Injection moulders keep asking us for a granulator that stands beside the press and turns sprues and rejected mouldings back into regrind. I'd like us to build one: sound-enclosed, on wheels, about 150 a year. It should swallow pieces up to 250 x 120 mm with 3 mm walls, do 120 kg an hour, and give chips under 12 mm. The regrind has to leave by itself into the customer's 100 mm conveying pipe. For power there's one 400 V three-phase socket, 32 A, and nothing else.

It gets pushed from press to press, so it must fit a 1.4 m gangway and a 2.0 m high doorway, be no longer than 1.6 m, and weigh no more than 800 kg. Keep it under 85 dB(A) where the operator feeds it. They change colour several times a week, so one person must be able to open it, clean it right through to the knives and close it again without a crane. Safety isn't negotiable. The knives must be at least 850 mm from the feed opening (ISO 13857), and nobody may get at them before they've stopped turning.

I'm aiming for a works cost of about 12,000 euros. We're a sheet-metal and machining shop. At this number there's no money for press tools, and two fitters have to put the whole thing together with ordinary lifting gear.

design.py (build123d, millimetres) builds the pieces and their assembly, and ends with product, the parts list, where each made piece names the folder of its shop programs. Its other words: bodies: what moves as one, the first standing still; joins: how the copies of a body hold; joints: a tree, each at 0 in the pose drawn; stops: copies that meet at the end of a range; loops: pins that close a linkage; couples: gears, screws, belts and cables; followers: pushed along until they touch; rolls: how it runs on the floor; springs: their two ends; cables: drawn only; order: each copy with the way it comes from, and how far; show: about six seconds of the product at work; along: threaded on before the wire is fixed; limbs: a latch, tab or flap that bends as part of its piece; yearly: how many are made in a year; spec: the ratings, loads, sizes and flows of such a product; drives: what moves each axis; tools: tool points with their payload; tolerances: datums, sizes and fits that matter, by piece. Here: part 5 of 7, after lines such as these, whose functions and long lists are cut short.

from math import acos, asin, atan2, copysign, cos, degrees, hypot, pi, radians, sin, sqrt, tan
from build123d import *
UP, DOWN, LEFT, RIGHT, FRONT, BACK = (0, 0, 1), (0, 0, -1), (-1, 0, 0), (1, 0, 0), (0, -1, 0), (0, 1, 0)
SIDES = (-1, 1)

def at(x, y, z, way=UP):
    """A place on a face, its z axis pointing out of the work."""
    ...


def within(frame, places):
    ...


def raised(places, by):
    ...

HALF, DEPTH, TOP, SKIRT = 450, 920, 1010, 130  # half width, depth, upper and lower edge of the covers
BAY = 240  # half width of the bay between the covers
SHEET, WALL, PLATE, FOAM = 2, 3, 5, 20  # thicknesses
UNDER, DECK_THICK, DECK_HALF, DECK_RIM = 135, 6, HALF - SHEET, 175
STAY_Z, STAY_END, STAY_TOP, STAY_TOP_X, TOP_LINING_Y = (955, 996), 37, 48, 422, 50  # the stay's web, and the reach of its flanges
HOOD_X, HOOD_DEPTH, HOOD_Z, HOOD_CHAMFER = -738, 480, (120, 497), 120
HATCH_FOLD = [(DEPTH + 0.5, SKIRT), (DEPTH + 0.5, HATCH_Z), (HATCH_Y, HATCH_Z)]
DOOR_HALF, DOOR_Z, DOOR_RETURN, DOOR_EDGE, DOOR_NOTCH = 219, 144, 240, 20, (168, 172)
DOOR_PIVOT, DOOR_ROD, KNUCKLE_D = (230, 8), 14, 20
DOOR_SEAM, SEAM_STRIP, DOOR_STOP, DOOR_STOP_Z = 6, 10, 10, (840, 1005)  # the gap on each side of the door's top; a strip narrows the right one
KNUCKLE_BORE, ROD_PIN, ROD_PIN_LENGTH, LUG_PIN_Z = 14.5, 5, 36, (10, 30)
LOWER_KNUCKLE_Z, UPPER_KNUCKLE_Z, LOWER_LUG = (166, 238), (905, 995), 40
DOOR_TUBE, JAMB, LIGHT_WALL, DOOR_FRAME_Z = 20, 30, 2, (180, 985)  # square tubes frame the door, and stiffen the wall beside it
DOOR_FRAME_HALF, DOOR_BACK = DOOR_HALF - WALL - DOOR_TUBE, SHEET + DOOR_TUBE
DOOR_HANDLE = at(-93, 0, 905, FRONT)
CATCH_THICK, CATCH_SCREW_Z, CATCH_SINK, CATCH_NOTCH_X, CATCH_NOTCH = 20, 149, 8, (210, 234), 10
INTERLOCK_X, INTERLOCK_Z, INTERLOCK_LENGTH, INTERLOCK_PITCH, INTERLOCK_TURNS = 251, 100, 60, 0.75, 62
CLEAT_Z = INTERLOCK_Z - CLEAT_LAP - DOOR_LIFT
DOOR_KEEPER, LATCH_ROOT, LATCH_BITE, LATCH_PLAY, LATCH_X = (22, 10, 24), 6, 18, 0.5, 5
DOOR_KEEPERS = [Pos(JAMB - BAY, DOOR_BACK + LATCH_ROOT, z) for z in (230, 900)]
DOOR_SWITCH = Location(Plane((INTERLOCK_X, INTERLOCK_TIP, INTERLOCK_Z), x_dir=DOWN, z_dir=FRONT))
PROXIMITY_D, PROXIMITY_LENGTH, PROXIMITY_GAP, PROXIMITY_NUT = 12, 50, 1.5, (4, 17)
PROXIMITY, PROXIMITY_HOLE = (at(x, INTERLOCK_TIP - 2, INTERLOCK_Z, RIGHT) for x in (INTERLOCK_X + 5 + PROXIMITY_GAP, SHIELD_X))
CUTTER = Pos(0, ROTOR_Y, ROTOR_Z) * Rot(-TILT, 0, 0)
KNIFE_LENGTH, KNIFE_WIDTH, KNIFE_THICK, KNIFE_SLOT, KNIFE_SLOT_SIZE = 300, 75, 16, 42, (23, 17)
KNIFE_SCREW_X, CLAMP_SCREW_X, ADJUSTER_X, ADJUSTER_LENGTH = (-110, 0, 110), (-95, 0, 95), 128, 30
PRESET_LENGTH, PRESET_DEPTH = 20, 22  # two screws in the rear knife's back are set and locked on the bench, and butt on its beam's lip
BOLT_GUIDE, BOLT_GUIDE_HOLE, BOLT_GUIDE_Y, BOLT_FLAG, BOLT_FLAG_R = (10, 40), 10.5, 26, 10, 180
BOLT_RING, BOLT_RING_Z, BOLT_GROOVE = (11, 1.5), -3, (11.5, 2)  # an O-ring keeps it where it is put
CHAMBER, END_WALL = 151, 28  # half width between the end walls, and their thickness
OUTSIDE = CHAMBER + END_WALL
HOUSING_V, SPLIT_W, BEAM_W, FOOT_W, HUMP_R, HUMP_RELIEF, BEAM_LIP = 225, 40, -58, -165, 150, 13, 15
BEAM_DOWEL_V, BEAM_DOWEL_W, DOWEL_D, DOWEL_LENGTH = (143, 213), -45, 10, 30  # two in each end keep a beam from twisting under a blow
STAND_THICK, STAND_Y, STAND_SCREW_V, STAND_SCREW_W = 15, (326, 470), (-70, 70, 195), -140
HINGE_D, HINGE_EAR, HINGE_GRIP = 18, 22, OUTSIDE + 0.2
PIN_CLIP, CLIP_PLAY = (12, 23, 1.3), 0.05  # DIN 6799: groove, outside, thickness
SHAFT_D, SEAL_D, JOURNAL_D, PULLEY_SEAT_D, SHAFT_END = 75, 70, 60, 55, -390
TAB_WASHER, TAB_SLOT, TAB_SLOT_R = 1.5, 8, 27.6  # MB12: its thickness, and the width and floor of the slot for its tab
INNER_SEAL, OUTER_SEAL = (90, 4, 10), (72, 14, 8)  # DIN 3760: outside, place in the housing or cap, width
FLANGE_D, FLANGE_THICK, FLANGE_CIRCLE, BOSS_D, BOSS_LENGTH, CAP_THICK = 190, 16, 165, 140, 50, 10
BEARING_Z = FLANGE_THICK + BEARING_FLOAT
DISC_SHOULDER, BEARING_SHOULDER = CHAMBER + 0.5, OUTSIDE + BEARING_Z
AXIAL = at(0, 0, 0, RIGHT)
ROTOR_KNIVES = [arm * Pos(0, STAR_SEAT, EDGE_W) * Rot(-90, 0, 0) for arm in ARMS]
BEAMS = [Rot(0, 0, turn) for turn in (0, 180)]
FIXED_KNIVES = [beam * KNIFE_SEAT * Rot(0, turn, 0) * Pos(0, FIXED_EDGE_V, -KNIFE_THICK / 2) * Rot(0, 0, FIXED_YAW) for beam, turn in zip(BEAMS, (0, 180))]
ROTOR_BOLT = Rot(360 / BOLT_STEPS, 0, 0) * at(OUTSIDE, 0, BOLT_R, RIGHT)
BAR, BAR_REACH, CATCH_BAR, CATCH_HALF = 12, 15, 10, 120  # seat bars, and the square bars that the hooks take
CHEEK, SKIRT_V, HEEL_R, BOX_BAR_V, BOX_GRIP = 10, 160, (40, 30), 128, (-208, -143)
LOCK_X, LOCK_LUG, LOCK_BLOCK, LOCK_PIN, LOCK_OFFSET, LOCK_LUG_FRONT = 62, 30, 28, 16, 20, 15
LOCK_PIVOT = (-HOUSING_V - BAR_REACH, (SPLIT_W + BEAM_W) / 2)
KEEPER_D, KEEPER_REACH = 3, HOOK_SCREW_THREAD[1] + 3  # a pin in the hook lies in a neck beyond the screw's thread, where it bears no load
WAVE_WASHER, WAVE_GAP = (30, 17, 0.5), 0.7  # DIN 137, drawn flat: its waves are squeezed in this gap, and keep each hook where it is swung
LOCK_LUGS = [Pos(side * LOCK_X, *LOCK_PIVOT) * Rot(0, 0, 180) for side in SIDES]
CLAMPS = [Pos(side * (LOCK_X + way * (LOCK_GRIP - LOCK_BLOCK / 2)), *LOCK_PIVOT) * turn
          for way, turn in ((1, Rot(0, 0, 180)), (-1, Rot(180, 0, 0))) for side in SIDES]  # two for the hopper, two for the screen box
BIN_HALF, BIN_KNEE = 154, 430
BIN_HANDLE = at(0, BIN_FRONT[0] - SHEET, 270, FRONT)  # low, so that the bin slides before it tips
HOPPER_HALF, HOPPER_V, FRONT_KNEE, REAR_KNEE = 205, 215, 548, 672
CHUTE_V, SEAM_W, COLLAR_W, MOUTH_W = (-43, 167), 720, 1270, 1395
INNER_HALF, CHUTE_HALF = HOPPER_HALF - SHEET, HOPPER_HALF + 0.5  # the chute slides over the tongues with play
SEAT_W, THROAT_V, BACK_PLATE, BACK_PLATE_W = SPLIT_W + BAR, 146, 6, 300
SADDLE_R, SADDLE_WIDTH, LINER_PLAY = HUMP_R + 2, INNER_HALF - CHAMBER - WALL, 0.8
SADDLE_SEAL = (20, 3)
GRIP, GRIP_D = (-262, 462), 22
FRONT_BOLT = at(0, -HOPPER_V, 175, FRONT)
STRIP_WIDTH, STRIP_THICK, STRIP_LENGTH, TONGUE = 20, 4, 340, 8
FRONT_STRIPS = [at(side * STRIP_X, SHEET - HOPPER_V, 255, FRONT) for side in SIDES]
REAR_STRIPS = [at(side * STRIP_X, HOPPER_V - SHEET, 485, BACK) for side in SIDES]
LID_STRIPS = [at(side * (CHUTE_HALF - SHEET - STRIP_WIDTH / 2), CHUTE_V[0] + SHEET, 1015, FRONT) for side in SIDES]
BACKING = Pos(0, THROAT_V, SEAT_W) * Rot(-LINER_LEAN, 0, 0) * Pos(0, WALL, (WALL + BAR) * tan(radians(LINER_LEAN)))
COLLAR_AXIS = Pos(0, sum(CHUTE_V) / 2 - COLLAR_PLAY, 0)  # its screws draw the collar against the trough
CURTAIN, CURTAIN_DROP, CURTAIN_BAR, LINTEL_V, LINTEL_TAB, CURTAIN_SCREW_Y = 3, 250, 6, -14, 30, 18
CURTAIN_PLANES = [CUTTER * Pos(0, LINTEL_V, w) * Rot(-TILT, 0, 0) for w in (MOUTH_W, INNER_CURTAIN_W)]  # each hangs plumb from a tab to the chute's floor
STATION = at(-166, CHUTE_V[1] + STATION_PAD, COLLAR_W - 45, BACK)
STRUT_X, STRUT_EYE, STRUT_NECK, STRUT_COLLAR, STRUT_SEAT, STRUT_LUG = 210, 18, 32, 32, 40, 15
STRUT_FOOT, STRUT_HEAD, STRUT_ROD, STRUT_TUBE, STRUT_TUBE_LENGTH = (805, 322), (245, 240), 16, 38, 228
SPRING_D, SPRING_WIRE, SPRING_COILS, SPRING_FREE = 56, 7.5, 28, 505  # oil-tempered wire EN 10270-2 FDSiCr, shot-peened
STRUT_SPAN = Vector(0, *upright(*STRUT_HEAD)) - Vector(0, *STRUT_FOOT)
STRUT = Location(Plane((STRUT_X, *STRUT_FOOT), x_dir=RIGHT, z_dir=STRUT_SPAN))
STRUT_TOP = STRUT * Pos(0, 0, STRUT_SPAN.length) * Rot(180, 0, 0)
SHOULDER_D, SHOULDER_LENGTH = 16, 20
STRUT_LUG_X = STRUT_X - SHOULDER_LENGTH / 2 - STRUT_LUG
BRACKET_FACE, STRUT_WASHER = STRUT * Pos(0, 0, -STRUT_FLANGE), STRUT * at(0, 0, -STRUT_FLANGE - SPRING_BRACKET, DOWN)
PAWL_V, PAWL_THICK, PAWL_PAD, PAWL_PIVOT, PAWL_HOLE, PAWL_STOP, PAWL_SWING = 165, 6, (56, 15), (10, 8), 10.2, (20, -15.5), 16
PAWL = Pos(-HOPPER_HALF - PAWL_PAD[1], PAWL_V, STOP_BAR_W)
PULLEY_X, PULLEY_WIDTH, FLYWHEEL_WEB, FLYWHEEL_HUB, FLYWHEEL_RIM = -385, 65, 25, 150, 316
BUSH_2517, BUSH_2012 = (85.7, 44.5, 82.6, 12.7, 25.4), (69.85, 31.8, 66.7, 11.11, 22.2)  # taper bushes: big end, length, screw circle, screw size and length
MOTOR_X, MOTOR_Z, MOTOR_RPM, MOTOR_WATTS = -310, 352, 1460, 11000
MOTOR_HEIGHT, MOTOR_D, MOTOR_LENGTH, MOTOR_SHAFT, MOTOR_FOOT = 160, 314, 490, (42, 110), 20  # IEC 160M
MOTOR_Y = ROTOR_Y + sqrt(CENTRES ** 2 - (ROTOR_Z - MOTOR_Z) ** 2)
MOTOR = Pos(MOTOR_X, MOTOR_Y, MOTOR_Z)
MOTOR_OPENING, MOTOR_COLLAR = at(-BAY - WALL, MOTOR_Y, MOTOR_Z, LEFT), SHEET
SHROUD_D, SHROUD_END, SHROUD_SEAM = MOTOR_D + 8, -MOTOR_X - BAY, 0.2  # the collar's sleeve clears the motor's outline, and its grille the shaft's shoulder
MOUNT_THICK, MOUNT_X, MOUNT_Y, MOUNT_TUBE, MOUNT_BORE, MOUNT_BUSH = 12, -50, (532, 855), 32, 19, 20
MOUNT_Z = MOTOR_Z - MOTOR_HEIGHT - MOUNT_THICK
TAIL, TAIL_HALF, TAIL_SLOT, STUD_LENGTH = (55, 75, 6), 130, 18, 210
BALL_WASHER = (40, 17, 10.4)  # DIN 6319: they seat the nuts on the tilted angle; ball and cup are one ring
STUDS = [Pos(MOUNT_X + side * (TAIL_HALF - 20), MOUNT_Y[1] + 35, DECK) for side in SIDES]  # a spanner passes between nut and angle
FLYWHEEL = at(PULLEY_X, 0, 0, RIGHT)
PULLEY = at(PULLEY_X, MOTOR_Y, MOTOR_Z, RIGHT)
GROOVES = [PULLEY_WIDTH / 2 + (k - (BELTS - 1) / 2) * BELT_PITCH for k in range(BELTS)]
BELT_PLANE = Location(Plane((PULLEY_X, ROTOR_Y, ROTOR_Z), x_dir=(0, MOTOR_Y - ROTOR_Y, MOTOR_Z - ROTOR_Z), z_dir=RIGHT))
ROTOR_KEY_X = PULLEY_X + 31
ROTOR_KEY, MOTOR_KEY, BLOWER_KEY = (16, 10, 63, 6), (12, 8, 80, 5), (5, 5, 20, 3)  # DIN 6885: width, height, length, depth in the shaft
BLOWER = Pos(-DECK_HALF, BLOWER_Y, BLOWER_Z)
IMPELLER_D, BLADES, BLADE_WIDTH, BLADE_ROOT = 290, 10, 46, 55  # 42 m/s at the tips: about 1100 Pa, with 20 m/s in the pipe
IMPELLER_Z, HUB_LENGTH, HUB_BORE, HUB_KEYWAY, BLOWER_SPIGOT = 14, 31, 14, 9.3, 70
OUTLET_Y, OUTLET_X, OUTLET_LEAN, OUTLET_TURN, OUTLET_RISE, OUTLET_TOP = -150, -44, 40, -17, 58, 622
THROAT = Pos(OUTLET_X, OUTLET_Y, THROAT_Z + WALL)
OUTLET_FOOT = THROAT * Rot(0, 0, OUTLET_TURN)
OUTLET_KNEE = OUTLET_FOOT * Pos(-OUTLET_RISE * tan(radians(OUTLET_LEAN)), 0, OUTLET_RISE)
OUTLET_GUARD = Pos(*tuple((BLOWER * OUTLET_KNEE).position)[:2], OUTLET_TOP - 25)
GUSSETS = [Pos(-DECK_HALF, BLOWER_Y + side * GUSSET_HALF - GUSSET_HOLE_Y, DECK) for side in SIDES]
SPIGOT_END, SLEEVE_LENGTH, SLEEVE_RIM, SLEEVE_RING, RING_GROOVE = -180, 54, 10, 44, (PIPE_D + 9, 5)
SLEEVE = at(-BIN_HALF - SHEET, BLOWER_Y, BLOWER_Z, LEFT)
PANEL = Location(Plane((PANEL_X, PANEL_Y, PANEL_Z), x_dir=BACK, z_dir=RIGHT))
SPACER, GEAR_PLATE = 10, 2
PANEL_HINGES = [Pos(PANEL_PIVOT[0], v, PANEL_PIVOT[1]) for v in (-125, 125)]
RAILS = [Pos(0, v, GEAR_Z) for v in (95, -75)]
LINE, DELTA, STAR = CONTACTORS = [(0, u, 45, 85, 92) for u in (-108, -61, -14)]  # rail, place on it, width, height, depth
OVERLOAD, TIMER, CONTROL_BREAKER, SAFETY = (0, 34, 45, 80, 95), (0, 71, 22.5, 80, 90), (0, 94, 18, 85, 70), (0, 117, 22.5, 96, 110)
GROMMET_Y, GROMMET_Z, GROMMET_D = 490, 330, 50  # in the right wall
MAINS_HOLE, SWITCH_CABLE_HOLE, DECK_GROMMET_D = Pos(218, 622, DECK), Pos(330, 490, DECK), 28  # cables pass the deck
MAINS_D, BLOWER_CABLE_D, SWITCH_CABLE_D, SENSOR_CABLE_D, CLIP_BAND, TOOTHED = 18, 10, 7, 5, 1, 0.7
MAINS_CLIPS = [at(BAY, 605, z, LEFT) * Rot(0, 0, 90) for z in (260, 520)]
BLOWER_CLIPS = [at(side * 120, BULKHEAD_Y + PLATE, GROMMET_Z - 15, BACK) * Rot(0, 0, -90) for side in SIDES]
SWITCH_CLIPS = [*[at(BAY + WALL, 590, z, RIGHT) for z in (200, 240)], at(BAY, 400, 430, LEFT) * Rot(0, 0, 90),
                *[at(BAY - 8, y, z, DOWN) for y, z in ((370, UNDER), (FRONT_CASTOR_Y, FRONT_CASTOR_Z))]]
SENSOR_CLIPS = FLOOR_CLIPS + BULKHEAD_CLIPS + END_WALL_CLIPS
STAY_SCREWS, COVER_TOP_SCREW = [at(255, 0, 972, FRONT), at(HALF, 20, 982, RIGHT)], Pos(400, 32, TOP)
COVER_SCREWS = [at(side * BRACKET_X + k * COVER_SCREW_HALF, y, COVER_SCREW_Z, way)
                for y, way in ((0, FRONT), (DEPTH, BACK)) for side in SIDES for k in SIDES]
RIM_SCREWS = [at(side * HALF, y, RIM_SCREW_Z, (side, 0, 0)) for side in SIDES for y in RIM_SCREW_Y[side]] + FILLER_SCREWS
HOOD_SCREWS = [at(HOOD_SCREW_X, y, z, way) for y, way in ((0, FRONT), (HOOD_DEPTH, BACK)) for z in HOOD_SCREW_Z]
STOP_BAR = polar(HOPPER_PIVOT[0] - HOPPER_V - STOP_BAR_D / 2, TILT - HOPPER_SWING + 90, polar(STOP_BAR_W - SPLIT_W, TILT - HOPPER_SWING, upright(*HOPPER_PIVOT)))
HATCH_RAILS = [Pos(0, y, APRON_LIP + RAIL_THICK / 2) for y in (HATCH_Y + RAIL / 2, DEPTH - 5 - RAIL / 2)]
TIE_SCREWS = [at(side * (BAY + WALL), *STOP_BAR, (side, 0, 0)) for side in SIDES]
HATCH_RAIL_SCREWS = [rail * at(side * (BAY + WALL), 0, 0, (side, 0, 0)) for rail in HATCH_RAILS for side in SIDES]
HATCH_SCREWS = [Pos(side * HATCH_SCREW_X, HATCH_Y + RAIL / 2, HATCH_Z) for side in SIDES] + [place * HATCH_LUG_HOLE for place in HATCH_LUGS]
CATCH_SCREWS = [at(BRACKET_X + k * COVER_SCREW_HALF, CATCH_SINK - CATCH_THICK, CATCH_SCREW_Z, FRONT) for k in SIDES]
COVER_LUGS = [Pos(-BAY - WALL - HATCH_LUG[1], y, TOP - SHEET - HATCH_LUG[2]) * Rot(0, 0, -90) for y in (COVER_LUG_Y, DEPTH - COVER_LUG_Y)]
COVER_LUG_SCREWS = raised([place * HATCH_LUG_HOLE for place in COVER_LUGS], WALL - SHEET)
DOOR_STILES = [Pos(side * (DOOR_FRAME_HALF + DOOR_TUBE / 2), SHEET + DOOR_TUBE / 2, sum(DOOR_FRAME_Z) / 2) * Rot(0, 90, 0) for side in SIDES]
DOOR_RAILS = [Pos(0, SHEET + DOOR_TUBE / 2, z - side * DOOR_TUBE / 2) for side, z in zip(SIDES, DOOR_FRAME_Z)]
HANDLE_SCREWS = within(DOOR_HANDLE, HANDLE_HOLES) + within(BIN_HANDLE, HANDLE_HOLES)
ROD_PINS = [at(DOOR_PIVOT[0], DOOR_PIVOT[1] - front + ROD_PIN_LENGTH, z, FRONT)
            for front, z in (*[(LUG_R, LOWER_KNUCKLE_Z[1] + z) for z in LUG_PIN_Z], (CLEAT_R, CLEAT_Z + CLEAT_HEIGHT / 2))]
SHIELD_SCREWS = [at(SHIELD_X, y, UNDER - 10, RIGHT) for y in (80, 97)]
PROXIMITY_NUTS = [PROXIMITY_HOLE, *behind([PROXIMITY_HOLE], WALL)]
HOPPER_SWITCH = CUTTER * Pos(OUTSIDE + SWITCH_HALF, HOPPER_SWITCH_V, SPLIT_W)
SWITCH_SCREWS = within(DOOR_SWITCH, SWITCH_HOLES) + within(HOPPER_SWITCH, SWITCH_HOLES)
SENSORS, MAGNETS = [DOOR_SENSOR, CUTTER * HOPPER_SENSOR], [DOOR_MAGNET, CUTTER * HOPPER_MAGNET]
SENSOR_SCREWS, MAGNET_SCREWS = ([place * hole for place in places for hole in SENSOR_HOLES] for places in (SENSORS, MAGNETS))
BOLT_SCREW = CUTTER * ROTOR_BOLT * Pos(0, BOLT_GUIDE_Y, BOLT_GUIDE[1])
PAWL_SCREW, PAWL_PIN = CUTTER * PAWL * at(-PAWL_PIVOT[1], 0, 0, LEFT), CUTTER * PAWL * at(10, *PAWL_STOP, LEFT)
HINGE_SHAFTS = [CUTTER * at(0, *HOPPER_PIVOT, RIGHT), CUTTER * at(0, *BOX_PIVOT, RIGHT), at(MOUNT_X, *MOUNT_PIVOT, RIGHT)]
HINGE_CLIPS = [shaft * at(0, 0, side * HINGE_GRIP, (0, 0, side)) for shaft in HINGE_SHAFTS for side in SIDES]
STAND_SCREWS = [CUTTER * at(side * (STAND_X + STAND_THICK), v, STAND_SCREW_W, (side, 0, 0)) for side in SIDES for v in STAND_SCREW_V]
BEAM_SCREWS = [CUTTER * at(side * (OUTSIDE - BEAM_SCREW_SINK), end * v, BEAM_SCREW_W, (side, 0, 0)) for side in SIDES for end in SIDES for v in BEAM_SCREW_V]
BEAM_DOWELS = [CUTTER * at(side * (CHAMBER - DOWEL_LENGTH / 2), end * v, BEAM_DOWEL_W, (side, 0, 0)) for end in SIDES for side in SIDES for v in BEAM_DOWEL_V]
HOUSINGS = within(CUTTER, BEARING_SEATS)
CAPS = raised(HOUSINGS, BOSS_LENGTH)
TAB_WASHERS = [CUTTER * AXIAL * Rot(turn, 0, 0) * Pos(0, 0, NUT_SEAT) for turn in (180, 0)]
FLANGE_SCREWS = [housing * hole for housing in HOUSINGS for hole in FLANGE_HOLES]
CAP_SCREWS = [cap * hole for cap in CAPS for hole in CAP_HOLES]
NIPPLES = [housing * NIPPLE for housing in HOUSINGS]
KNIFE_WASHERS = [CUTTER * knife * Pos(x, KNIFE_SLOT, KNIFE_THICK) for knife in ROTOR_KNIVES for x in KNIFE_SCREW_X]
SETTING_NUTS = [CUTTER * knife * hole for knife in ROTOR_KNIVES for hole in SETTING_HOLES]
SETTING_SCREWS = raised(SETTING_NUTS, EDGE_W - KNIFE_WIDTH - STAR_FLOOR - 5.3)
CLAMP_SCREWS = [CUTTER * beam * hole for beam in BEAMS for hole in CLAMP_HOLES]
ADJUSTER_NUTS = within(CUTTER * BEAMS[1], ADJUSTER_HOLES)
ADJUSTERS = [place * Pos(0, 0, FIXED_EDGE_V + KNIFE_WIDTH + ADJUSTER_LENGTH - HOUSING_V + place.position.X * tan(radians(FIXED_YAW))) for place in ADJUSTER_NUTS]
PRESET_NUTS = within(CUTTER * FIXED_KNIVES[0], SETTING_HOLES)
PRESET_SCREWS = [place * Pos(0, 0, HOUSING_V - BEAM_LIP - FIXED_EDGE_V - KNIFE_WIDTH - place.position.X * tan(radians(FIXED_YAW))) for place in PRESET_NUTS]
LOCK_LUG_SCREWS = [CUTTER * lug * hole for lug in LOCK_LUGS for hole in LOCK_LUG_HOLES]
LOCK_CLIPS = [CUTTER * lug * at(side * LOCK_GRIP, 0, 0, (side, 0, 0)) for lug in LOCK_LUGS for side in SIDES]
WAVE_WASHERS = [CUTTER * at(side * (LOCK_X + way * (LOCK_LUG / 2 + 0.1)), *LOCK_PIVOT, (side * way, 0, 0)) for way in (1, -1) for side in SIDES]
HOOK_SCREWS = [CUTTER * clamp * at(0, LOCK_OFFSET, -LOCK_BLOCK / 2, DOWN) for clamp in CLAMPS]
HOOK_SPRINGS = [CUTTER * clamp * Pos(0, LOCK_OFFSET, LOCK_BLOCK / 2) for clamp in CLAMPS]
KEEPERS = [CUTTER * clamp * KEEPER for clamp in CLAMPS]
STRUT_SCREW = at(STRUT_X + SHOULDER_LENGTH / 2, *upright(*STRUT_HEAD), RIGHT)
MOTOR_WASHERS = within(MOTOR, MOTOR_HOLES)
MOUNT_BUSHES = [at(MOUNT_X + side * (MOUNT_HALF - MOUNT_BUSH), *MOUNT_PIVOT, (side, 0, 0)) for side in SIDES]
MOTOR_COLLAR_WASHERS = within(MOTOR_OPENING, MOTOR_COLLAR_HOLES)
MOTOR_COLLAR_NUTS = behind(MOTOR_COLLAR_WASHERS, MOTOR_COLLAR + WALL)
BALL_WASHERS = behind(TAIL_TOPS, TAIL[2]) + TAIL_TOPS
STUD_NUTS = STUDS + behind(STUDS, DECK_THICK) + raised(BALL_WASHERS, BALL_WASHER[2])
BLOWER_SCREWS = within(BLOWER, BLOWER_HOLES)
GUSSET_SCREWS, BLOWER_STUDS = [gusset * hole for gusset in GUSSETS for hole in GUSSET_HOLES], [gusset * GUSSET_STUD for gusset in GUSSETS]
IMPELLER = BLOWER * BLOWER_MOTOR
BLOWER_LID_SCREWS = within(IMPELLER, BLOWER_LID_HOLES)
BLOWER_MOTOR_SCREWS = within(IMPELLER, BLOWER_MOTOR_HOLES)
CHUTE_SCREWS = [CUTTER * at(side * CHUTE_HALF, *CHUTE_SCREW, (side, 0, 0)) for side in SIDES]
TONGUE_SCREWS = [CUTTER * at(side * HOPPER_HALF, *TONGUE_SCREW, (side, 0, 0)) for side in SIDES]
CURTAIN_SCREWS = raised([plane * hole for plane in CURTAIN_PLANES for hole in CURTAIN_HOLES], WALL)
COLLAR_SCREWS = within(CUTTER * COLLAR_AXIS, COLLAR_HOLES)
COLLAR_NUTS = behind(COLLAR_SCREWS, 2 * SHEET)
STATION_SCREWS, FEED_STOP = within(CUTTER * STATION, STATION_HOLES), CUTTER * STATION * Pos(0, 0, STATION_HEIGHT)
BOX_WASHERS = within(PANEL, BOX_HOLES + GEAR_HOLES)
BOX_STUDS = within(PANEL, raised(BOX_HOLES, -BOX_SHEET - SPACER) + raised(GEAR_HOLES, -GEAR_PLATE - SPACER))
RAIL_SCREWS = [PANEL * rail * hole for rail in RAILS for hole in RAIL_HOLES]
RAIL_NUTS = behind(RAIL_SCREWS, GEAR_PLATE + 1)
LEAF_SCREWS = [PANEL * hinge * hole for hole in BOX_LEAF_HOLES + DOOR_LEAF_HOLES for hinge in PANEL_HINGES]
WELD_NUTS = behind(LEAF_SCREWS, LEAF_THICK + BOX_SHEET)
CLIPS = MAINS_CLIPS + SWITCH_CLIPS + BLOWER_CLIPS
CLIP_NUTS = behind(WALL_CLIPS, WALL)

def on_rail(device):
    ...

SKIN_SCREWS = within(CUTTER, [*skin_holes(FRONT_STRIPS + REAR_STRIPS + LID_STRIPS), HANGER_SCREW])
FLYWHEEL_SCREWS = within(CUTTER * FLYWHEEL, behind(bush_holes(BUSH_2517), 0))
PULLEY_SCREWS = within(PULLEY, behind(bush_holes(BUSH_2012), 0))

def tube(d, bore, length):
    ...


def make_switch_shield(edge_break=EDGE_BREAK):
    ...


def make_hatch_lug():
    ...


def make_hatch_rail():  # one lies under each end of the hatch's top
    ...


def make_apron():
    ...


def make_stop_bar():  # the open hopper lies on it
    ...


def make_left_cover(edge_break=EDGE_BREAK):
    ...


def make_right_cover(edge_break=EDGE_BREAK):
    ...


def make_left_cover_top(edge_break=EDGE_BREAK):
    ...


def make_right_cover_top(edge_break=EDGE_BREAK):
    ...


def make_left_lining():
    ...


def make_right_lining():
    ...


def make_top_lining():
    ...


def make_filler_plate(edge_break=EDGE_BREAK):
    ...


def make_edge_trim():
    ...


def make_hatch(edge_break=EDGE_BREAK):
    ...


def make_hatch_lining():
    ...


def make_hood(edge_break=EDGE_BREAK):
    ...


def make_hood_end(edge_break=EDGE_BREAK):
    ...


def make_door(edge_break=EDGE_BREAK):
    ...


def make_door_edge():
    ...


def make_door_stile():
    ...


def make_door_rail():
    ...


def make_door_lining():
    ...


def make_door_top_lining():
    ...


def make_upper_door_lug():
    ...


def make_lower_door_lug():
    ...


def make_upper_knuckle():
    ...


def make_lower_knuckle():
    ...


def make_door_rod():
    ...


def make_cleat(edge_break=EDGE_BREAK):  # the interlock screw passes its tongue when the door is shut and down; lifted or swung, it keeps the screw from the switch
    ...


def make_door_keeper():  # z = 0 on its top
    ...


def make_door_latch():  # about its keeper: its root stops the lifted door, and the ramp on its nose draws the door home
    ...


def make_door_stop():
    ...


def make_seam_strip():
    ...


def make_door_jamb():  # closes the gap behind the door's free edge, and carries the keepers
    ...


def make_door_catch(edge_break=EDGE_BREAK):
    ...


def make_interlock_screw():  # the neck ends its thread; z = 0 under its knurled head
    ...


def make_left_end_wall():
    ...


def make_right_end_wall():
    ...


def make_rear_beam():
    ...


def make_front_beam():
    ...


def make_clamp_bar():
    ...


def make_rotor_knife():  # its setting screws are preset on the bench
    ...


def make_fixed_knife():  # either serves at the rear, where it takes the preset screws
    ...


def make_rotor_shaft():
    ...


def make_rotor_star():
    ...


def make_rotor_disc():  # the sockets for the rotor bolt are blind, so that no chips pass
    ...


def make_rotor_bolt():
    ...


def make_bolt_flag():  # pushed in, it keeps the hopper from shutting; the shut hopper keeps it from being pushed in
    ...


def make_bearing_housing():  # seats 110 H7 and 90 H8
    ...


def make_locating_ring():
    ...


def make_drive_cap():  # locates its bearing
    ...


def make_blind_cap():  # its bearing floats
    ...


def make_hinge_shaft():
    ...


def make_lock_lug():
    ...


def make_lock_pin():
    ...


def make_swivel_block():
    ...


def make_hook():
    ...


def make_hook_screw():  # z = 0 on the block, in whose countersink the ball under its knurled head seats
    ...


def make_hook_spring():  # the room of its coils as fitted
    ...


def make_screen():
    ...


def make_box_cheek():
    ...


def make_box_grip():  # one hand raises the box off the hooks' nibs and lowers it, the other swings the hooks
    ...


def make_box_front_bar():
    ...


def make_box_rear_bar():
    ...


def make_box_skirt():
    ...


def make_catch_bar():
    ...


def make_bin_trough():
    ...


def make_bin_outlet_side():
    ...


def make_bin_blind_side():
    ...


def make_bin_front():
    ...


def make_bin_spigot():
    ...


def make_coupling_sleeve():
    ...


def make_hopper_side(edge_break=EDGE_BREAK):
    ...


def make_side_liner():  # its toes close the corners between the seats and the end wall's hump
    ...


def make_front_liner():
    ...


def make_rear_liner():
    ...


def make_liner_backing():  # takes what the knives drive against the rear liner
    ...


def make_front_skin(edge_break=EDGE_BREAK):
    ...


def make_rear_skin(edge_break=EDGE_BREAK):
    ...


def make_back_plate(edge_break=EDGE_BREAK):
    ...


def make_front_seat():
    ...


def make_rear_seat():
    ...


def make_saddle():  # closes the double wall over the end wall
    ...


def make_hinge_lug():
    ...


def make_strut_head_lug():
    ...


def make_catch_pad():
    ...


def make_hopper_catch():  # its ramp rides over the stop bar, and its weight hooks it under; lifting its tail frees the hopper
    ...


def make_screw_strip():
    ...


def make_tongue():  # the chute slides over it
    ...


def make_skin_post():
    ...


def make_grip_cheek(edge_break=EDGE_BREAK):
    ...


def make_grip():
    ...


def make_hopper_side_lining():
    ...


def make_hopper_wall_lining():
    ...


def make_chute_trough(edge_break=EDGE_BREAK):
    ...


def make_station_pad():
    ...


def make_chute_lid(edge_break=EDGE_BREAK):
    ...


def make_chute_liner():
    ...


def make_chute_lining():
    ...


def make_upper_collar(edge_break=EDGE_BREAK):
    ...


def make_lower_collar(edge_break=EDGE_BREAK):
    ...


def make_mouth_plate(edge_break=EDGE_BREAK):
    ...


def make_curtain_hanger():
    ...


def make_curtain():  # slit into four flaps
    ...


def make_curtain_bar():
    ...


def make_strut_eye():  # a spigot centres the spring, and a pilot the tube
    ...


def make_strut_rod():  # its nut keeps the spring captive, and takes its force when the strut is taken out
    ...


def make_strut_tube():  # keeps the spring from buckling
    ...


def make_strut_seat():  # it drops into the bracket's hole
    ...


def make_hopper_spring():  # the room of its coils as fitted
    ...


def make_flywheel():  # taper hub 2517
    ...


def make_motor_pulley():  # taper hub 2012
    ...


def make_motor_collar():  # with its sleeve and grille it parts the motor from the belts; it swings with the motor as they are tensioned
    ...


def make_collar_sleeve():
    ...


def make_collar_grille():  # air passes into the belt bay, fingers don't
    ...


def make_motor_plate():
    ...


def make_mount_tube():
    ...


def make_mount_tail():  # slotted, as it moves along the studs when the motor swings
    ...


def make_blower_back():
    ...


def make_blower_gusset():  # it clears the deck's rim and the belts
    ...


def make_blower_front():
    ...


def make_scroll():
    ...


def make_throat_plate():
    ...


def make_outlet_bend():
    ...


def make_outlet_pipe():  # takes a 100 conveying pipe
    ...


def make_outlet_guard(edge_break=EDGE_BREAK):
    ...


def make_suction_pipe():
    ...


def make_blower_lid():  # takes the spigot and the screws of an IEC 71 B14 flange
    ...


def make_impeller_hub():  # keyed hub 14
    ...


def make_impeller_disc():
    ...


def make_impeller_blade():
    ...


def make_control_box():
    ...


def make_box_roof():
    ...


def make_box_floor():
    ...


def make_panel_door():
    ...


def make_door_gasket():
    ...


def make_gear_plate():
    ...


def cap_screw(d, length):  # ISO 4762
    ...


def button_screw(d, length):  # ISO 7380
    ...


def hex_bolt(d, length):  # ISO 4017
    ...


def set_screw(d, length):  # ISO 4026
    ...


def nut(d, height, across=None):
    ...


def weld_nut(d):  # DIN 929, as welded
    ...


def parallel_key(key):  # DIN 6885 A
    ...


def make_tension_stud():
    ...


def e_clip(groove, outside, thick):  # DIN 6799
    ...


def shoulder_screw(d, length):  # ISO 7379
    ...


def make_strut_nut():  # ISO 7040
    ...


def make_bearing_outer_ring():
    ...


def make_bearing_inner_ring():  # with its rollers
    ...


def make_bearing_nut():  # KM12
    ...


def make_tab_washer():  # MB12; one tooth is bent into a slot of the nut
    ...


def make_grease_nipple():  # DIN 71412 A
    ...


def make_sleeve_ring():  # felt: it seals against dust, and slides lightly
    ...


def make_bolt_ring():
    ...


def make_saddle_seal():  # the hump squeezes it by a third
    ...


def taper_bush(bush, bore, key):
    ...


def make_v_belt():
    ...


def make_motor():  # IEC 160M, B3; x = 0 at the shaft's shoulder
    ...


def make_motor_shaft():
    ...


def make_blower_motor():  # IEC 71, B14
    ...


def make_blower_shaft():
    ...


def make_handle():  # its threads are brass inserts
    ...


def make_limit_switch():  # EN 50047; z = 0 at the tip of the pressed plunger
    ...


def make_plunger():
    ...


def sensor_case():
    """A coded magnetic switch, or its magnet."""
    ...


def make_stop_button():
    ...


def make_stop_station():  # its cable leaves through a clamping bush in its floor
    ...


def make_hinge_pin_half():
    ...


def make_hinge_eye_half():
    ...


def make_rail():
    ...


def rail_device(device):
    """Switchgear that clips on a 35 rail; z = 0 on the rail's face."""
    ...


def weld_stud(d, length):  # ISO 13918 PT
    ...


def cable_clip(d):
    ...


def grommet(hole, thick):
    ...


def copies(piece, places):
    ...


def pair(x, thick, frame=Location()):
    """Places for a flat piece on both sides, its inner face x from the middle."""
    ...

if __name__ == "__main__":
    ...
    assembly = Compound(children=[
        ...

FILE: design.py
        *copies(make_hatch_rail(), HATCH_RAILS),  # Hatch rail
        *copies(button_screw(8, 16), HATCH_RAIL_SCREWS),  # Hatch rail screw
        make_apron(),  # Apron-1
        at(0, *STOP_BAR, RIGHT) * make_stop_bar(),  # Stop bar-1
        *copies(button_screw(10, 20), TIE_SCREWS),  # Tie screw
        at(BAY, GROMMET_Y, GROMMET_Z, RIGHT) * grommet(GROMMET_D, WALL),  # Grommet-1
        *copies(cable_clip(MAINS_D), MAINS_CLIPS),  # Mains cable clip
        *copies(cable_clip(SWITCH_CABLE_D), SWITCH_CLIPS),  # Control cable clip
        *copies(cable_clip(BLOWER_CABLE_D), BLOWER_CLIPS),  # Power cable clip
        *copies(button_screw(5, 8), raised(CLIPS, CLIP_BAND)),  # Clip screw
        *copies(cable_clip(SENSOR_CABLE_D), SENSOR_CLIPS),  # Sensor cable clip
        *copies(button_screw(5, 8), raised(SENSOR_CLIPS, CLIP_BAND)),  # Sensor clip screw
        *copies(weld_nut(5), CLIP_NUTS),  # Clip nut
        MOTOR_OPENING * make_motor_collar(),  # Motor collar-1
        Pos(-BAY - WALL - SHROUD_END, MOTOR_Y, MOTOR_Z) * make_collar_sleeve(),  # Collar sleeve-1
        MOTOR_OPENING * Pos(0, 0, SHROUD_END) * make_collar_grille(),  # Collar grille-1
        *copies(tube(15, 5.3, 1.2), MOTOR_COLLAR_WASHERS),  # Motor collar washer
        *copies(button_screw(5, 12), raised(MOTOR_COLLAR_WASHERS, 1.2)),  # Motor collar screw
        *copies(weld_nut(5), MOTOR_COLLAR_NUTS),  # Motor collar nut
        *copies(grommet(DECK_GROMMET_D, DECK_THICK), raised([MAINS_HOLE, SWITCH_CABLE_HOLE], -DECK_THICK)),  # Deck grommet
        make_left_cover(),  # Left cover-1
        make_right_cover(),  # Right cover-1
        make_left_cover_top(),  # Left cover top-1
        make_right_cover_top(),  # Right cover top-1
        *copies(make_hatch_lug(), COVER_LUGS),  # Cover lug
        *copies(button_screw(8, 16), COVER_LUG_SCREWS),  # Cover lug screw
        Pos(SHEET - HALF, 0, 0) * make_left_lining(),  # Left lining-1
        Pos(HALF - SHEET - FOAM, 0, 0) * make_right_lining(),  # Right lining-1
        *copies(make_top_lining(), [Pos(side * (BAY + HALF) / 2, TOP_LINING_Y, TOP - SHEET - FOAM) for side in SIDES]),  # Top lining
        make_filler_plate(),  # Filler plate-1
        make_edge_trim(),  # Edge trim-1
        *copies(button_screw(8, 12), COVER_SCREWS),  # Cover screw
        *copies(button_screw(8, 16), STAY_SCREWS),  # Stay screw
        COVER_TOP_SCREW * button_screw(10, 16),  # Cover top screw-1
        *copies(hex_bolt(6, 10), RIM_SCREWS),  # Rim screw
        make_hatch(),  # Hatch-1
        Pos(0, HATCH_FOLD[0][0] - SHEET - FOAM, 390) * make_hatch_lining(),  # Hatch lining-1
        *copies(cap_screw(8, 16), HATCH_SCREWS),  # Hatch screw
        make_hood(),  # Hood-1
        *copies(make_hood_end(), [Pos(0, y, 0) for y in (0, HOOD_DEPTH - SHEET)]),  # Hood end
        *copies(button_screw(8, 12), HOOD_SCREWS),  # Hood screw

        make_door(),  # Door-1
        *copies(make_door_edge(), pair(DOOR_HALF - WALL, WALL)),  # Door edge
        *copies(make_door_stile(), DOOR_STILES),  # Door stile
        *copies(make_door_rail(), DOOR_RAILS),  # Door rail
        *copies(make_door_latch(), within(Pos(LATCH_X, 0, 0), DOOR_KEEPERS)),  # Door latch
        make_door_lining(),  # Door lining-1
        Pos(0, 8, TOP - SHEET - FOAM) * make_door_top_lining(),  # Door top lining-1
        Pos(*DOOR_PIVOT, UPPER_KNUCKLE_Z[1]) * make_upper_door_lug(),  # Upper door lug-1
        Pos(*DOOR_PIVOT, LOWER_KNUCKLE_Z[1]) * make_lower_door_lug(),  # Lower door lug-1
        Pos(*DOOR_PIVOT, UPPER_KNUCKLE_Z[0]) * make_upper_knuckle(),  # Upper knuckle-1
        Pos(*DOOR_PIVOT, LOWER_KNUCKLE_Z[0]) * make_lower_knuckle(),  # Lower knuckle-1
        Pos(*DOOR_PIVOT, CLEAT_Z) * make_door_rod(),  # Door rod-1
        Pos(*DOOR_PIVOT, CLEAT_Z) * make_cleat(),  # Cleat-1
        *copies(tube(ROD_PIN, 3, ROD_PIN_LENGTH), ROD_PINS),  # Spring pin
        Pos(DOOR_STOP / 2 - BAY, 3, DOOR_STOP_Z[0]) * make_door_stop(),  # Door stop-1
        Pos((DOOR_HALF + DOOR_SEAM + BAY) / 2, DOOR_EDGE, TOP - SEAM_STRIP) * make_seam_strip(),  # Seam strip-1
        Pos(JAMB / 2 - BAY, DOOR_BACK + 1 + JAMB / 2, (DOOR_Z + DOOR_FRAME_Z[1]) / 2) * Rot(0, 90, 0) * make_door_jamb(),  # Door jamb-1
        *copies(make_door_keeper(), DOOR_KEEPERS),  # Door keeper
        make_door_catch(),  # Door catch-1
        *copies(cap_screw(8, 25), CATCH_SCREWS),  # Catch screw
        at(INTERLOCK_X, -CATCH_THICK, INTERLOCK_Z, FRONT) * make_interlock_screw(),  # Interlock screw-1
        *copies(make_handle(), [DOOR_HANDLE, BIN_HANDLE]),  # Handle
        *copies(button_screw(6, 12), HANDLE_SCREWS),  # Handle screw
        *copies(make_limit_switch(), [DOOR_SWITCH, HOPPER_SWITCH]),  # Limit switch
        *copies(make_plunger(), [DOOR_SWITCH, HOPPER_SWITCH]),  # Plunger
        *copies(cap_screw(4, 40), SWITCH_SCREWS),  # Switch screw
        make_switch_shield(),  # Switch shield-1
        *copies(button_screw(5, 10), SHIELD_SCREWS),  # Shield screw
        PROXIMITY * tube(PROXIMITY_D, 0, PROXIMITY_LENGTH),  # Proximity switch-1
        *copies(nut(PROXIMITY_D, *PROXIMITY_NUT), PROXIMITY_NUTS),  # Proximity nut
        *copies(sensor_case(), SENSORS),  # Guard switch
        *copies(sensor_case(), MAGNETS),  # Coded magnet
        *copies(button_screw(4, 20), SENSOR_SCREWS + MAGNET_SCREWS),  # Sensor screw

        CUTTER * make_left_end_wall(),  # Left end wall-1
        CUTTER * make_right_end_wall(),  # Right end wall-1
        CUTTER * BEAMS[0] * make_rear_beam(),  # Rear beam-1
        CUTTER * BEAMS[1] * make_front_beam(),  # Front beam-1
        *copies(cap_screw(16, 40), BEAM_SCREWS),  # Beam screw
        *copies(tube(DOWEL_D, 0, DOWEL_LENGTH), BEAM_DOWELS),  # Beam dowel
        *copies(hex_bolt(16, 40), STAND_SCREWS),  # Stand screw
        *copies(make_fixed_knife(), within(CUTTER, FIXED_KNIVES)),  # Fixed knife
        *copies(make_clamp_bar(), within(CUTTER, BEAMS)),  # Clamp bar
        *copies(cap_screw(16, 55), CLAMP_SCREWS),  # Clamp screw
        *copies(set_screw(8, ADJUSTER_LENGTH), ADJUSTERS),  # Adjuster
        *copies(nut(8, 4), ADJUSTER_NUTS),  # Adjuster nut
        *copies(set_screw(8, PRESET_LENGTH), PRESET_SCREWS),  # Preset screw
        *copies(nut(8, 4), PRESET_NUTS),  # Preset nut
        CUTTER * AXIAL * make_rotor_shaft(),  # Rotor shaft-1
        *copies(make_rotor_star(), [CUTTER * Pos(x, 0, 0) for x in KNIFE_SCREW_X]),  # Rotor star
        *copies(make_rotor_disc(), raised(HOUSINGS, DISC_SHOULDER - OUTSIDE)),  # Rotor disc
        *copies(make_rotor_knife(), within(CUTTER, ROTOR_KNIVES)),  # Rotor knife
        *copies(tube(30, 17, 3), KNIFE_WASHERS),  # Knife washer
        *copies(hex_bolt(16, 40), raised(KNIFE_WASHERS, 3)),  # Knife screw
        *copies(hex_bolt(8, 20), SETTING_SCREWS),  # Setting screw
        *copies(nut(8, 4), SETTING_NUTS),  # Setting nut
        CUTTER * ROTOR_BOLT * make_rotor_bolt(),  # Rotor bolt-1
        CUTTER * ROTOR_BOLT * make_bolt_flag(),  # Bolt flag-1
        CUTTER * ROTOR_BOLT * Pos(0, 0, BOLT_RING_Z) * make_bolt_ring(),  # Bolt ring-1
        BOLT_SCREW * shoulder_screw(*BOLT_GUIDE),  # Guide screw-1
        *copies(make_bearing_housing(), HOUSINGS),  # Bearing housing
        *copies(cap_screw(12, 30), FLANGE_SCREWS),  # Flange screw
        *copies(tube(INNER_SEAL[0], SEAL_D, INNER_SEAL[2]), raised(HOUSINGS, INNER_SEAL[1])),  # Inner seal
        HOUSINGS[0] * Pos(0, 0, FLANGE_THICK) * make_locating_ring(),  # Locating ring-1
        *copies(make_bearing_outer_ring(), raised(HOUSINGS, BEARING_Z)),  # Bearing outer ring
        *copies(make_bearing_inner_ring(), raised(HOUSINGS, BEARING_Z)),  # Bearing inner ring
        *copies(make_tab_washer(), TAB_WASHERS),  # Tab washer
        *copies(make_bearing_nut(), raised(TAB_WASHERS, TAB_WASHER)),  # Bearing nut
        CAPS[0] * make_drive_cap(),  # Drive cap-1
        CAPS[1] * make_blind_cap(),  # Blind cap-1
        CAPS[0] * Pos(0, 0, OUTER_SEAL[1]) * tube(OUTER_SEAL[0], PULLEY_SEAT_D, OUTER_SEAL[2]),  # Outer seal-1
        *copies(cap_screw(6, 20), CAP_SCREWS),  # Cap screw
        *copies(make_grease_nipple(), NIPPLES),  # Grease nipple
        *copies(make_hinge_shaft(), HINGE_SHAFTS),  # Hinge shaft
        *copies(e_clip(*PIN_CLIP), HINGE_CLIPS),  # Hinge clip

        *copies(make_lock_lug(), within(CUTTER, LOCK_LUGS)),  # Lock lug
        *copies(cap_screw(12, 45), LOCK_LUG_SCREWS),  # Lock lug screw
        *copies(make_lock_pin(), [CUTTER * place * AXIAL for place in LOCK_LUGS]),  # Lock pin
        *copies(e_clip(*PIN_CLIP), LOCK_CLIPS),  # Lock clip
        *copies(tube(*WAVE_WASHER), WAVE_WASHERS),  # Wave washer
        *copies(make_swivel_block(), within(CUTTER, CLAMPS)),  # Swivel block
        *copies(make_hook(), within(CUTTER, CLAMPS)),  # Hook
        *copies(make_hook_screw(), HOOK_SCREWS),  # Hook screw
        *copies(tube(KEEPER_D, 1.8, LOCK_BLOCK), KEEPERS),  # Keeper pin
        *copies(make_hook_spring(), HOOK_SPRINGS),  # Hook spring
        CUTTER * make_screen(),  # Screen-1
        *copies(make_box_cheek(), pair(KNIFE_LENGTH / 2 - CHEEK, CHEEK, CUTTER)),  # Box cheek
        CUTTER * Pos(0, LOCK_PIVOT[0], BEAM_W - BAR) * make_box_front_bar(),  # Box front bar-1
        CUTTER * Pos(0, BOX_BAR_V, BEAM_W - BAR) * make_box_rear_bar(),  # Box rear bar-1
        *copies(make_box_skirt(), [CUTTER * beam * Pos(0, SKIRT_V - WALL, FOOT_W + 2) for beam in BEAMS]),  # Box skirt
        CUTTER * at(CHEEK - KNIFE_LENGTH / 2, *BOX_GRIP, RIGHT) * make_box_grip(),  # Box grip-1
        *copies(make_catch_bar(), [CUTTER * Pos(0, LOCK_PIVOT[0], w) for w in (SEAT_W, BEAM_W - BAR - CATCH_BAR)]),  # Catch bar
        make_bin_trough(),  # Bin trough-1
        Pos(-BIN_HALF - SHEET, 0, 0) * make_bin_outlet_side(),  # Bin outlet side-1
        Pos(BIN_HALF, 0, 0) * make_bin_blind_side(),  # Bin blind side-1
        make_bin_front(),  # Bin front-1

        SLEEVE * make_bin_spigot(),  # Bin spigot-1
        SLEEVE * make_coupling_sleeve(),  # Coupling sleeve-1
        SLEEVE * Pos(0, 0, SLEEVE_RING - RING_GROOVE[1] / 2) * make_sleeve_ring(),  # Sleeve ring-1

        *copies(make_hopper_side(), pair(INNER_HALF, SHEET, CUTTER)),  # Hopper side
        *copies(make_side_liner(), pair(CHAMBER, WALL, CUTTER)),  # Side liner
        CUTTER * make_front_liner(),  # Front liner-1
        CUTTER * make_rear_liner(),  # Rear liner-1
        CUTTER * BACKING * make_liner_backing(),  # Liner backing-1
        CUTTER * make_front_skin(),  # Front skin-1
        CUTTER * make_rear_skin(),  # Rear skin-1
        CUTTER * make_back_plate(),  # Back plate-1
        CUTTER * Pos(0, 0, SPLIT_W) * make_front_seat(),  # Front seat-1
        CUTTER * Pos(0, THROAT_V + 1, SPLIT_W) * make_rear_seat(),  # Rear seat-1
        *copies(make_saddle(), pair(CHAMBER + WALL, SADDLE_WIDTH, CUTTER)),  # Saddle
        *copies(make_saddle_seal(), pair(CHAMBER + WALL, SADDLE_SEAL[0], CUTTER)),  # Saddle seal
        *copies(make_hinge_lug(), pair(CHAMBER - 0.5 - STAND_THICK, STAND_THICK, CUTTER)),  # Hinge lug
        CUTTER * Pos(STRUT_LUG_X, *STRUT_HEAD) * Rot(-90, 0, 0) * make_strut_head_lug(),  # Strut head lug-1
        CUTTER * PAWL * make_catch_pad(),  # Catch pad-1
        PAWL_PIN * tube(ROD_PIN, 3, 18),  # Catch pin-1
        CUTTER * PAWL * make_hopper_catch(),  # Hopper catch-1
        PAWL_SCREW * shoulder_screw(*PAWL_PIVOT),  # Pivot screw-1
        *copies(make_screw_strip(), within(CUTTER, FRONT_STRIPS + REAR_STRIPS + LID_STRIPS)),  # Screw strip
        *copies(button_screw(4, 8), SKIN_SCREWS),  # Skin screw
        *copies(make_tongue(), pair(INNER_HALF - TONGUE, TONGUE, CUTTER)),  # Tongue
        *copies(button_screw(6, 10), TONGUE_SCREWS),  # Tongue screw
        CUTTER * FRONT_BOLT * make_skin_post(),  # Skin post-1
        CUTTER * FRONT_BOLT * tube(20, 10.5, 2),  # Post washer-1
        CUTTER * FRONT_BOLT * Pos(0, 0, 2) * button_screw(10, 20),  # Post screw-1
        *copies(make_grip_cheek(), pair(HOPPER_HALF, WALL, CUTTER)),  # Grip cheek
        CUTTER * at(-HOPPER_HALF, *GRIP, RIGHT) * make_grip(),  # Grip-1
        *copies(make_hopper_side_lining(), pair(CHAMBER + WALL, FOAM, CUTTER)),  # Hopper side lining
        *copies(make_hopper_wall_lining(), [CUTTER * Pos(0, -THROAT_V - WALL - FOAM, 195), CUTTER * Pos(0, HOPPER_V - SHEET - FOAM, 315)]),  # Hopper wall lining
        CUTTER * make_chute_trough(),  # Chute trough-1
        CUTTER * make_chute_lid(),  # Chute lid-1
        *copies(make_chute_liner(), pair(CHAMBER, WALL, CUTTER)),  # Chute liner
        *copies(make_chute_lining(), pair(CHAMBER + WALL, FOAM, CUTTER)),  # Chute lining
        *copies(button_screw(8, 12), CHUTE_SCREWS),  # Chute screw
        CUTTER * COLLAR_AXIS * Rot(0, 0, 180) * make_upper_collar(),  # Upper collar-1
        CUTTER * COLLAR_AXIS * make_lower_collar(),  # Lower collar-1
        *copies(button_screw(4, 8), COLLAR_SCREWS),  # Collar screw
        *copies(weld_nut(4), COLLAR_NUTS),  # Collar nut
        CUTTER * Pos(0, 0, MOUTH_W) * make_mouth_plate(),  # Mouth plate-1
        CUTTER * make_curtain_hanger(),  # Curtain hanger-1
        *copies(make_curtain(), CURTAIN_PLANES),  # Curtain
        *copies(make_curtain_bar(), raised(CURTAIN_PLANES, -CURTAIN)),  # Curtain bar
        *copies(button_screw(6, 12), CURTAIN_SCREWS),  # Curtain screw
        CUTTER * STATION * make_station_pad(),  # Station pad-1
        CUTTER * STATION * make_stop_station(),  # Stop station-1
        FEED_STOP * make_stop_button(),  # Feed stop button-1
        *copies(cap_screw(4, 12), STATION_SCREWS),  # Station screw
        STRUT_TOP * make_strut_eye(),  # Strut eye-1
        STRUT_TOP * Pos(0, 0, STRUT_SPAN.length) * make_strut_rod(),  # Strut rod-1
        STRUT_TOP * Pos(0, 0, STRUT_SEAT + SPRING_WIRE) * make_strut_tube(),  # Strut tube-1
        STRUT * make_strut_seat(),  # Strut seat-1
        STRUT_WASHER * tube(30, 17, 3),  # Strut washer-1
        STRUT_WASHER * Pos(0, 0, 3) * make_strut_nut(),  # Strut nut-1
        STRUT * make_hopper_spring(),  # Hopper spring-1
        STRUT_SCREW * shoulder_screw(SHOULDER_D, SHOULDER_LENGTH),  # Shoulder screw-1

        MOTOR * make_motor(),  # Motor-1
        MOTOR * AXIAL * make_motor_shaft(),  # Motor shaft-1
        MOTOR * AXIAL * Pos(MOTOR_SHAFT[0] / 2 - MOTOR_KEY[3], 0, -MOTOR_SHAFT[1] / 2) * parallel_key(MOTOR_KEY),  # Motor key-1
        PULLEY * make_motor_pulley(),  # Motor pulley-1
        PULLEY * taper_bush(BUSH_2012, MOTOR_SHAFT[0], MOTOR_KEY),  # Pulley bush-1
        *copies(set_screw(*BUSH_2012[3:]), PULLEY_SCREWS),  # Pulley screw
        CUTTER * FLYWHEEL * make_flywheel(),  # Flywheel-1
        CUTTER * FLYWHEEL * taper_bush(BUSH_2517, PULLEY_SEAT_D, ROTOR_KEY),  # Flywheel bush-1
        CUTTER * FLYWHEEL * Pos(PULLEY_SEAT_D / 2 - ROTOR_KEY[3], 0, ROTOR_KEY_X - PULLEY_X) * parallel_key(ROTOR_KEY),  # Rotor key-1
        *copies(set_screw(*BUSH_2517[3:]), FLYWHEEL_SCREWS),  # Flywheel screw
        *copies(make_v_belt(), [BELT_PLANE * Pos(0, 0, z) for z in GROOVES]),  # V belt
        make_motor_plate(),  # Motor plate-1
        HINGE_SHAFTS[2] * make_mount_tube(),  # Mount tube-1
        *copies(tube(MOUNT_BUSH, HINGE_D, MOUNT_BUSH), MOUNT_BUSHES),  # Mount bush
        Pos(MOUNT_X, MOUNT_Y[1], MOUNT_Z + TAIL[1]) * Rot(0, 180, 0) * make_mount_tail(),  # Mount tail-1
        *copies(tube(24, 13, 2.5), MOTOR_WASHERS),  # Motor washer
        *copies(hex_bolt(12, 35), raised(MOTOR_WASHERS, 2.5)),  # Motor screw
        *copies(make_tension_stud(), raised(STUDS, STUD_LENGTH - 24)),  # Tension stud
        *copies(nut(16, 14.8), STUD_NUTS),  # Tension nut
        *copies(tube(*BALL_WASHER), BALL_WASHERS),  # Tension washer

        BLOWER * make_blower_back(),  # Blower back-1
        BLOWER * make_blower_front(),  # Blower front-1
        BLOWER * make_scroll(),  # Scroll-1
        BLOWER * THROAT * make_throat_plate(),  # Throat plate-1
        BLOWER * OUTLET_FOOT * Rot(0, -OUTLET_LEAN, 0) * make_outlet_bend(),  # Outlet bend-1
        BLOWER * OUTLET_KNEE * make_outlet_pipe(),  # Outlet pipe-1
        OUTLET_GUARD * make_outlet_guard(),  # Outlet guard-1
        BLOWER * AXIAL * make_suction_pipe(),  # Suction pipe-1
        *copies(cap_screw(6, 12), BLOWER_SCREWS),  # Blower screw
        *copies(make_blower_gusset(), GUSSETS),  # Blower gusset
        *copies(cap_screw(6, 12), GUSSET_SCREWS),  # Gusset screw
        *copies(weld_stud(8, 20), BLOWER_STUDS),  # Blower stud
        *copies(tube(16, 8.4, 1.6), raised(BLOWER_STUDS, PLATE)),  # Blower washer
        *copies(nut(8, 6.8), raised(BLOWER_STUDS, PLATE + 1.6)),  # Blower nut
        IMPELLER * make_blower_lid(),  # Blower lid-1
        *copies(cap_screw(5, 10), BLOWER_LID_SCREWS),  # Blower lid screw
        IMPELLER * make_blower_motor(),  # Blower motor-1
        IMPELLER * make_blower_shaft(),  # Blower shaft-1
        *copies(button_screw(6, 12), BLOWER_MOTOR_SCREWS),  # Blower motor screw
        IMPELLER * Pos(7 - BLOWER_KEY[3], 0, 15) * parallel_key(BLOWER_KEY),  # Blower key-1
        IMPELLER * make_impeller_hub(),  # Impeller hub-1
        IMPELLER * Pos(0, 0, IMPELLER_Z) * make_impeller_disc(),  # Impeller disc-1
        *copies(make_impeller_blade(), [IMPELLER * Pos(0, 0, IMPELLER_Z + PLATE) * Rot(0, 0, 360 * k / BLADES) for k in range(BLADES)]),  # Impeller blade
        IMPELLER * Pos(0, 0, HUB_LENGTH) * tube(20, 5.3, 1.5),  # Impeller washer-1
        IMPELLER * Pos(0, 0, HUB_LENGTH + 1.5) * tube(9, 5.4, 1.8),  # Impeller lock washer-1
        IMPELLER * Pos(0, 0, HUB_LENGTH + 1.5 + 1.8) * cap_screw(5, 12),  # Impeller screw-1

        PANEL * make_control_box(),  # Control box-1
        PANEL * Rot(0, 0, 180) * make_box_roof(),  # Box roof-1
        PANEL * make_box_floor(),  # Box floor-1
        PANEL * make_panel_door(),  # Panel door-1
        PANEL * make_door_gasket(),  # Door gasket-1
        *copies(make_hinge_pin_half(), within(PANEL, PANEL_HINGES)),  # Hinge pin half
        *copies(make_hinge_eye_half(), within(PANEL, PANEL_HINGES)),  # Hinge eye half
        *copies(weld_nut(4), WELD_NUTS),  # Weld nut
        *copies(button_screw(4, 10), LEAF_SCREWS),  # Leaf screw
        PANEL * make_gear_plate(),  # Gear plate-1
        *copies(weld_stud(6, 20), BOX_STUDS),  # Box stud
        *copies(tube(16, 8.4, SPACER), BOX_STUDS),  # Spacer
        *copies(nut(6, 5.2), raised(BOX_WASHERS, TOOTHED)),  # Box nut
        *copies(make_rail(), within(PANEL, RAILS)),  # Rail
        *copies(button_screw(4, 8), RAIL_SCREWS),  # Rail screw
        *copies(nut(4, 3.2), RAIL_NUTS),  # Rail nut
        *copies(rail_device(LINE), [on_rail(device) for device in CONTACTORS]),  # Contactor
        on_rail(OVERLOAD) * rail_device(OVERLOAD),  # Overload relay-1
        on_rail(TIMER) * rail_device(TIMER),  # Timer-1
        on_rail(CONTROL_BREAKER) * rail_device(CONTROL_BREAKER),  # Control breaker-1
        on_rail(SAFETY) * rail_device(SAFETY),  # Safety relay-1
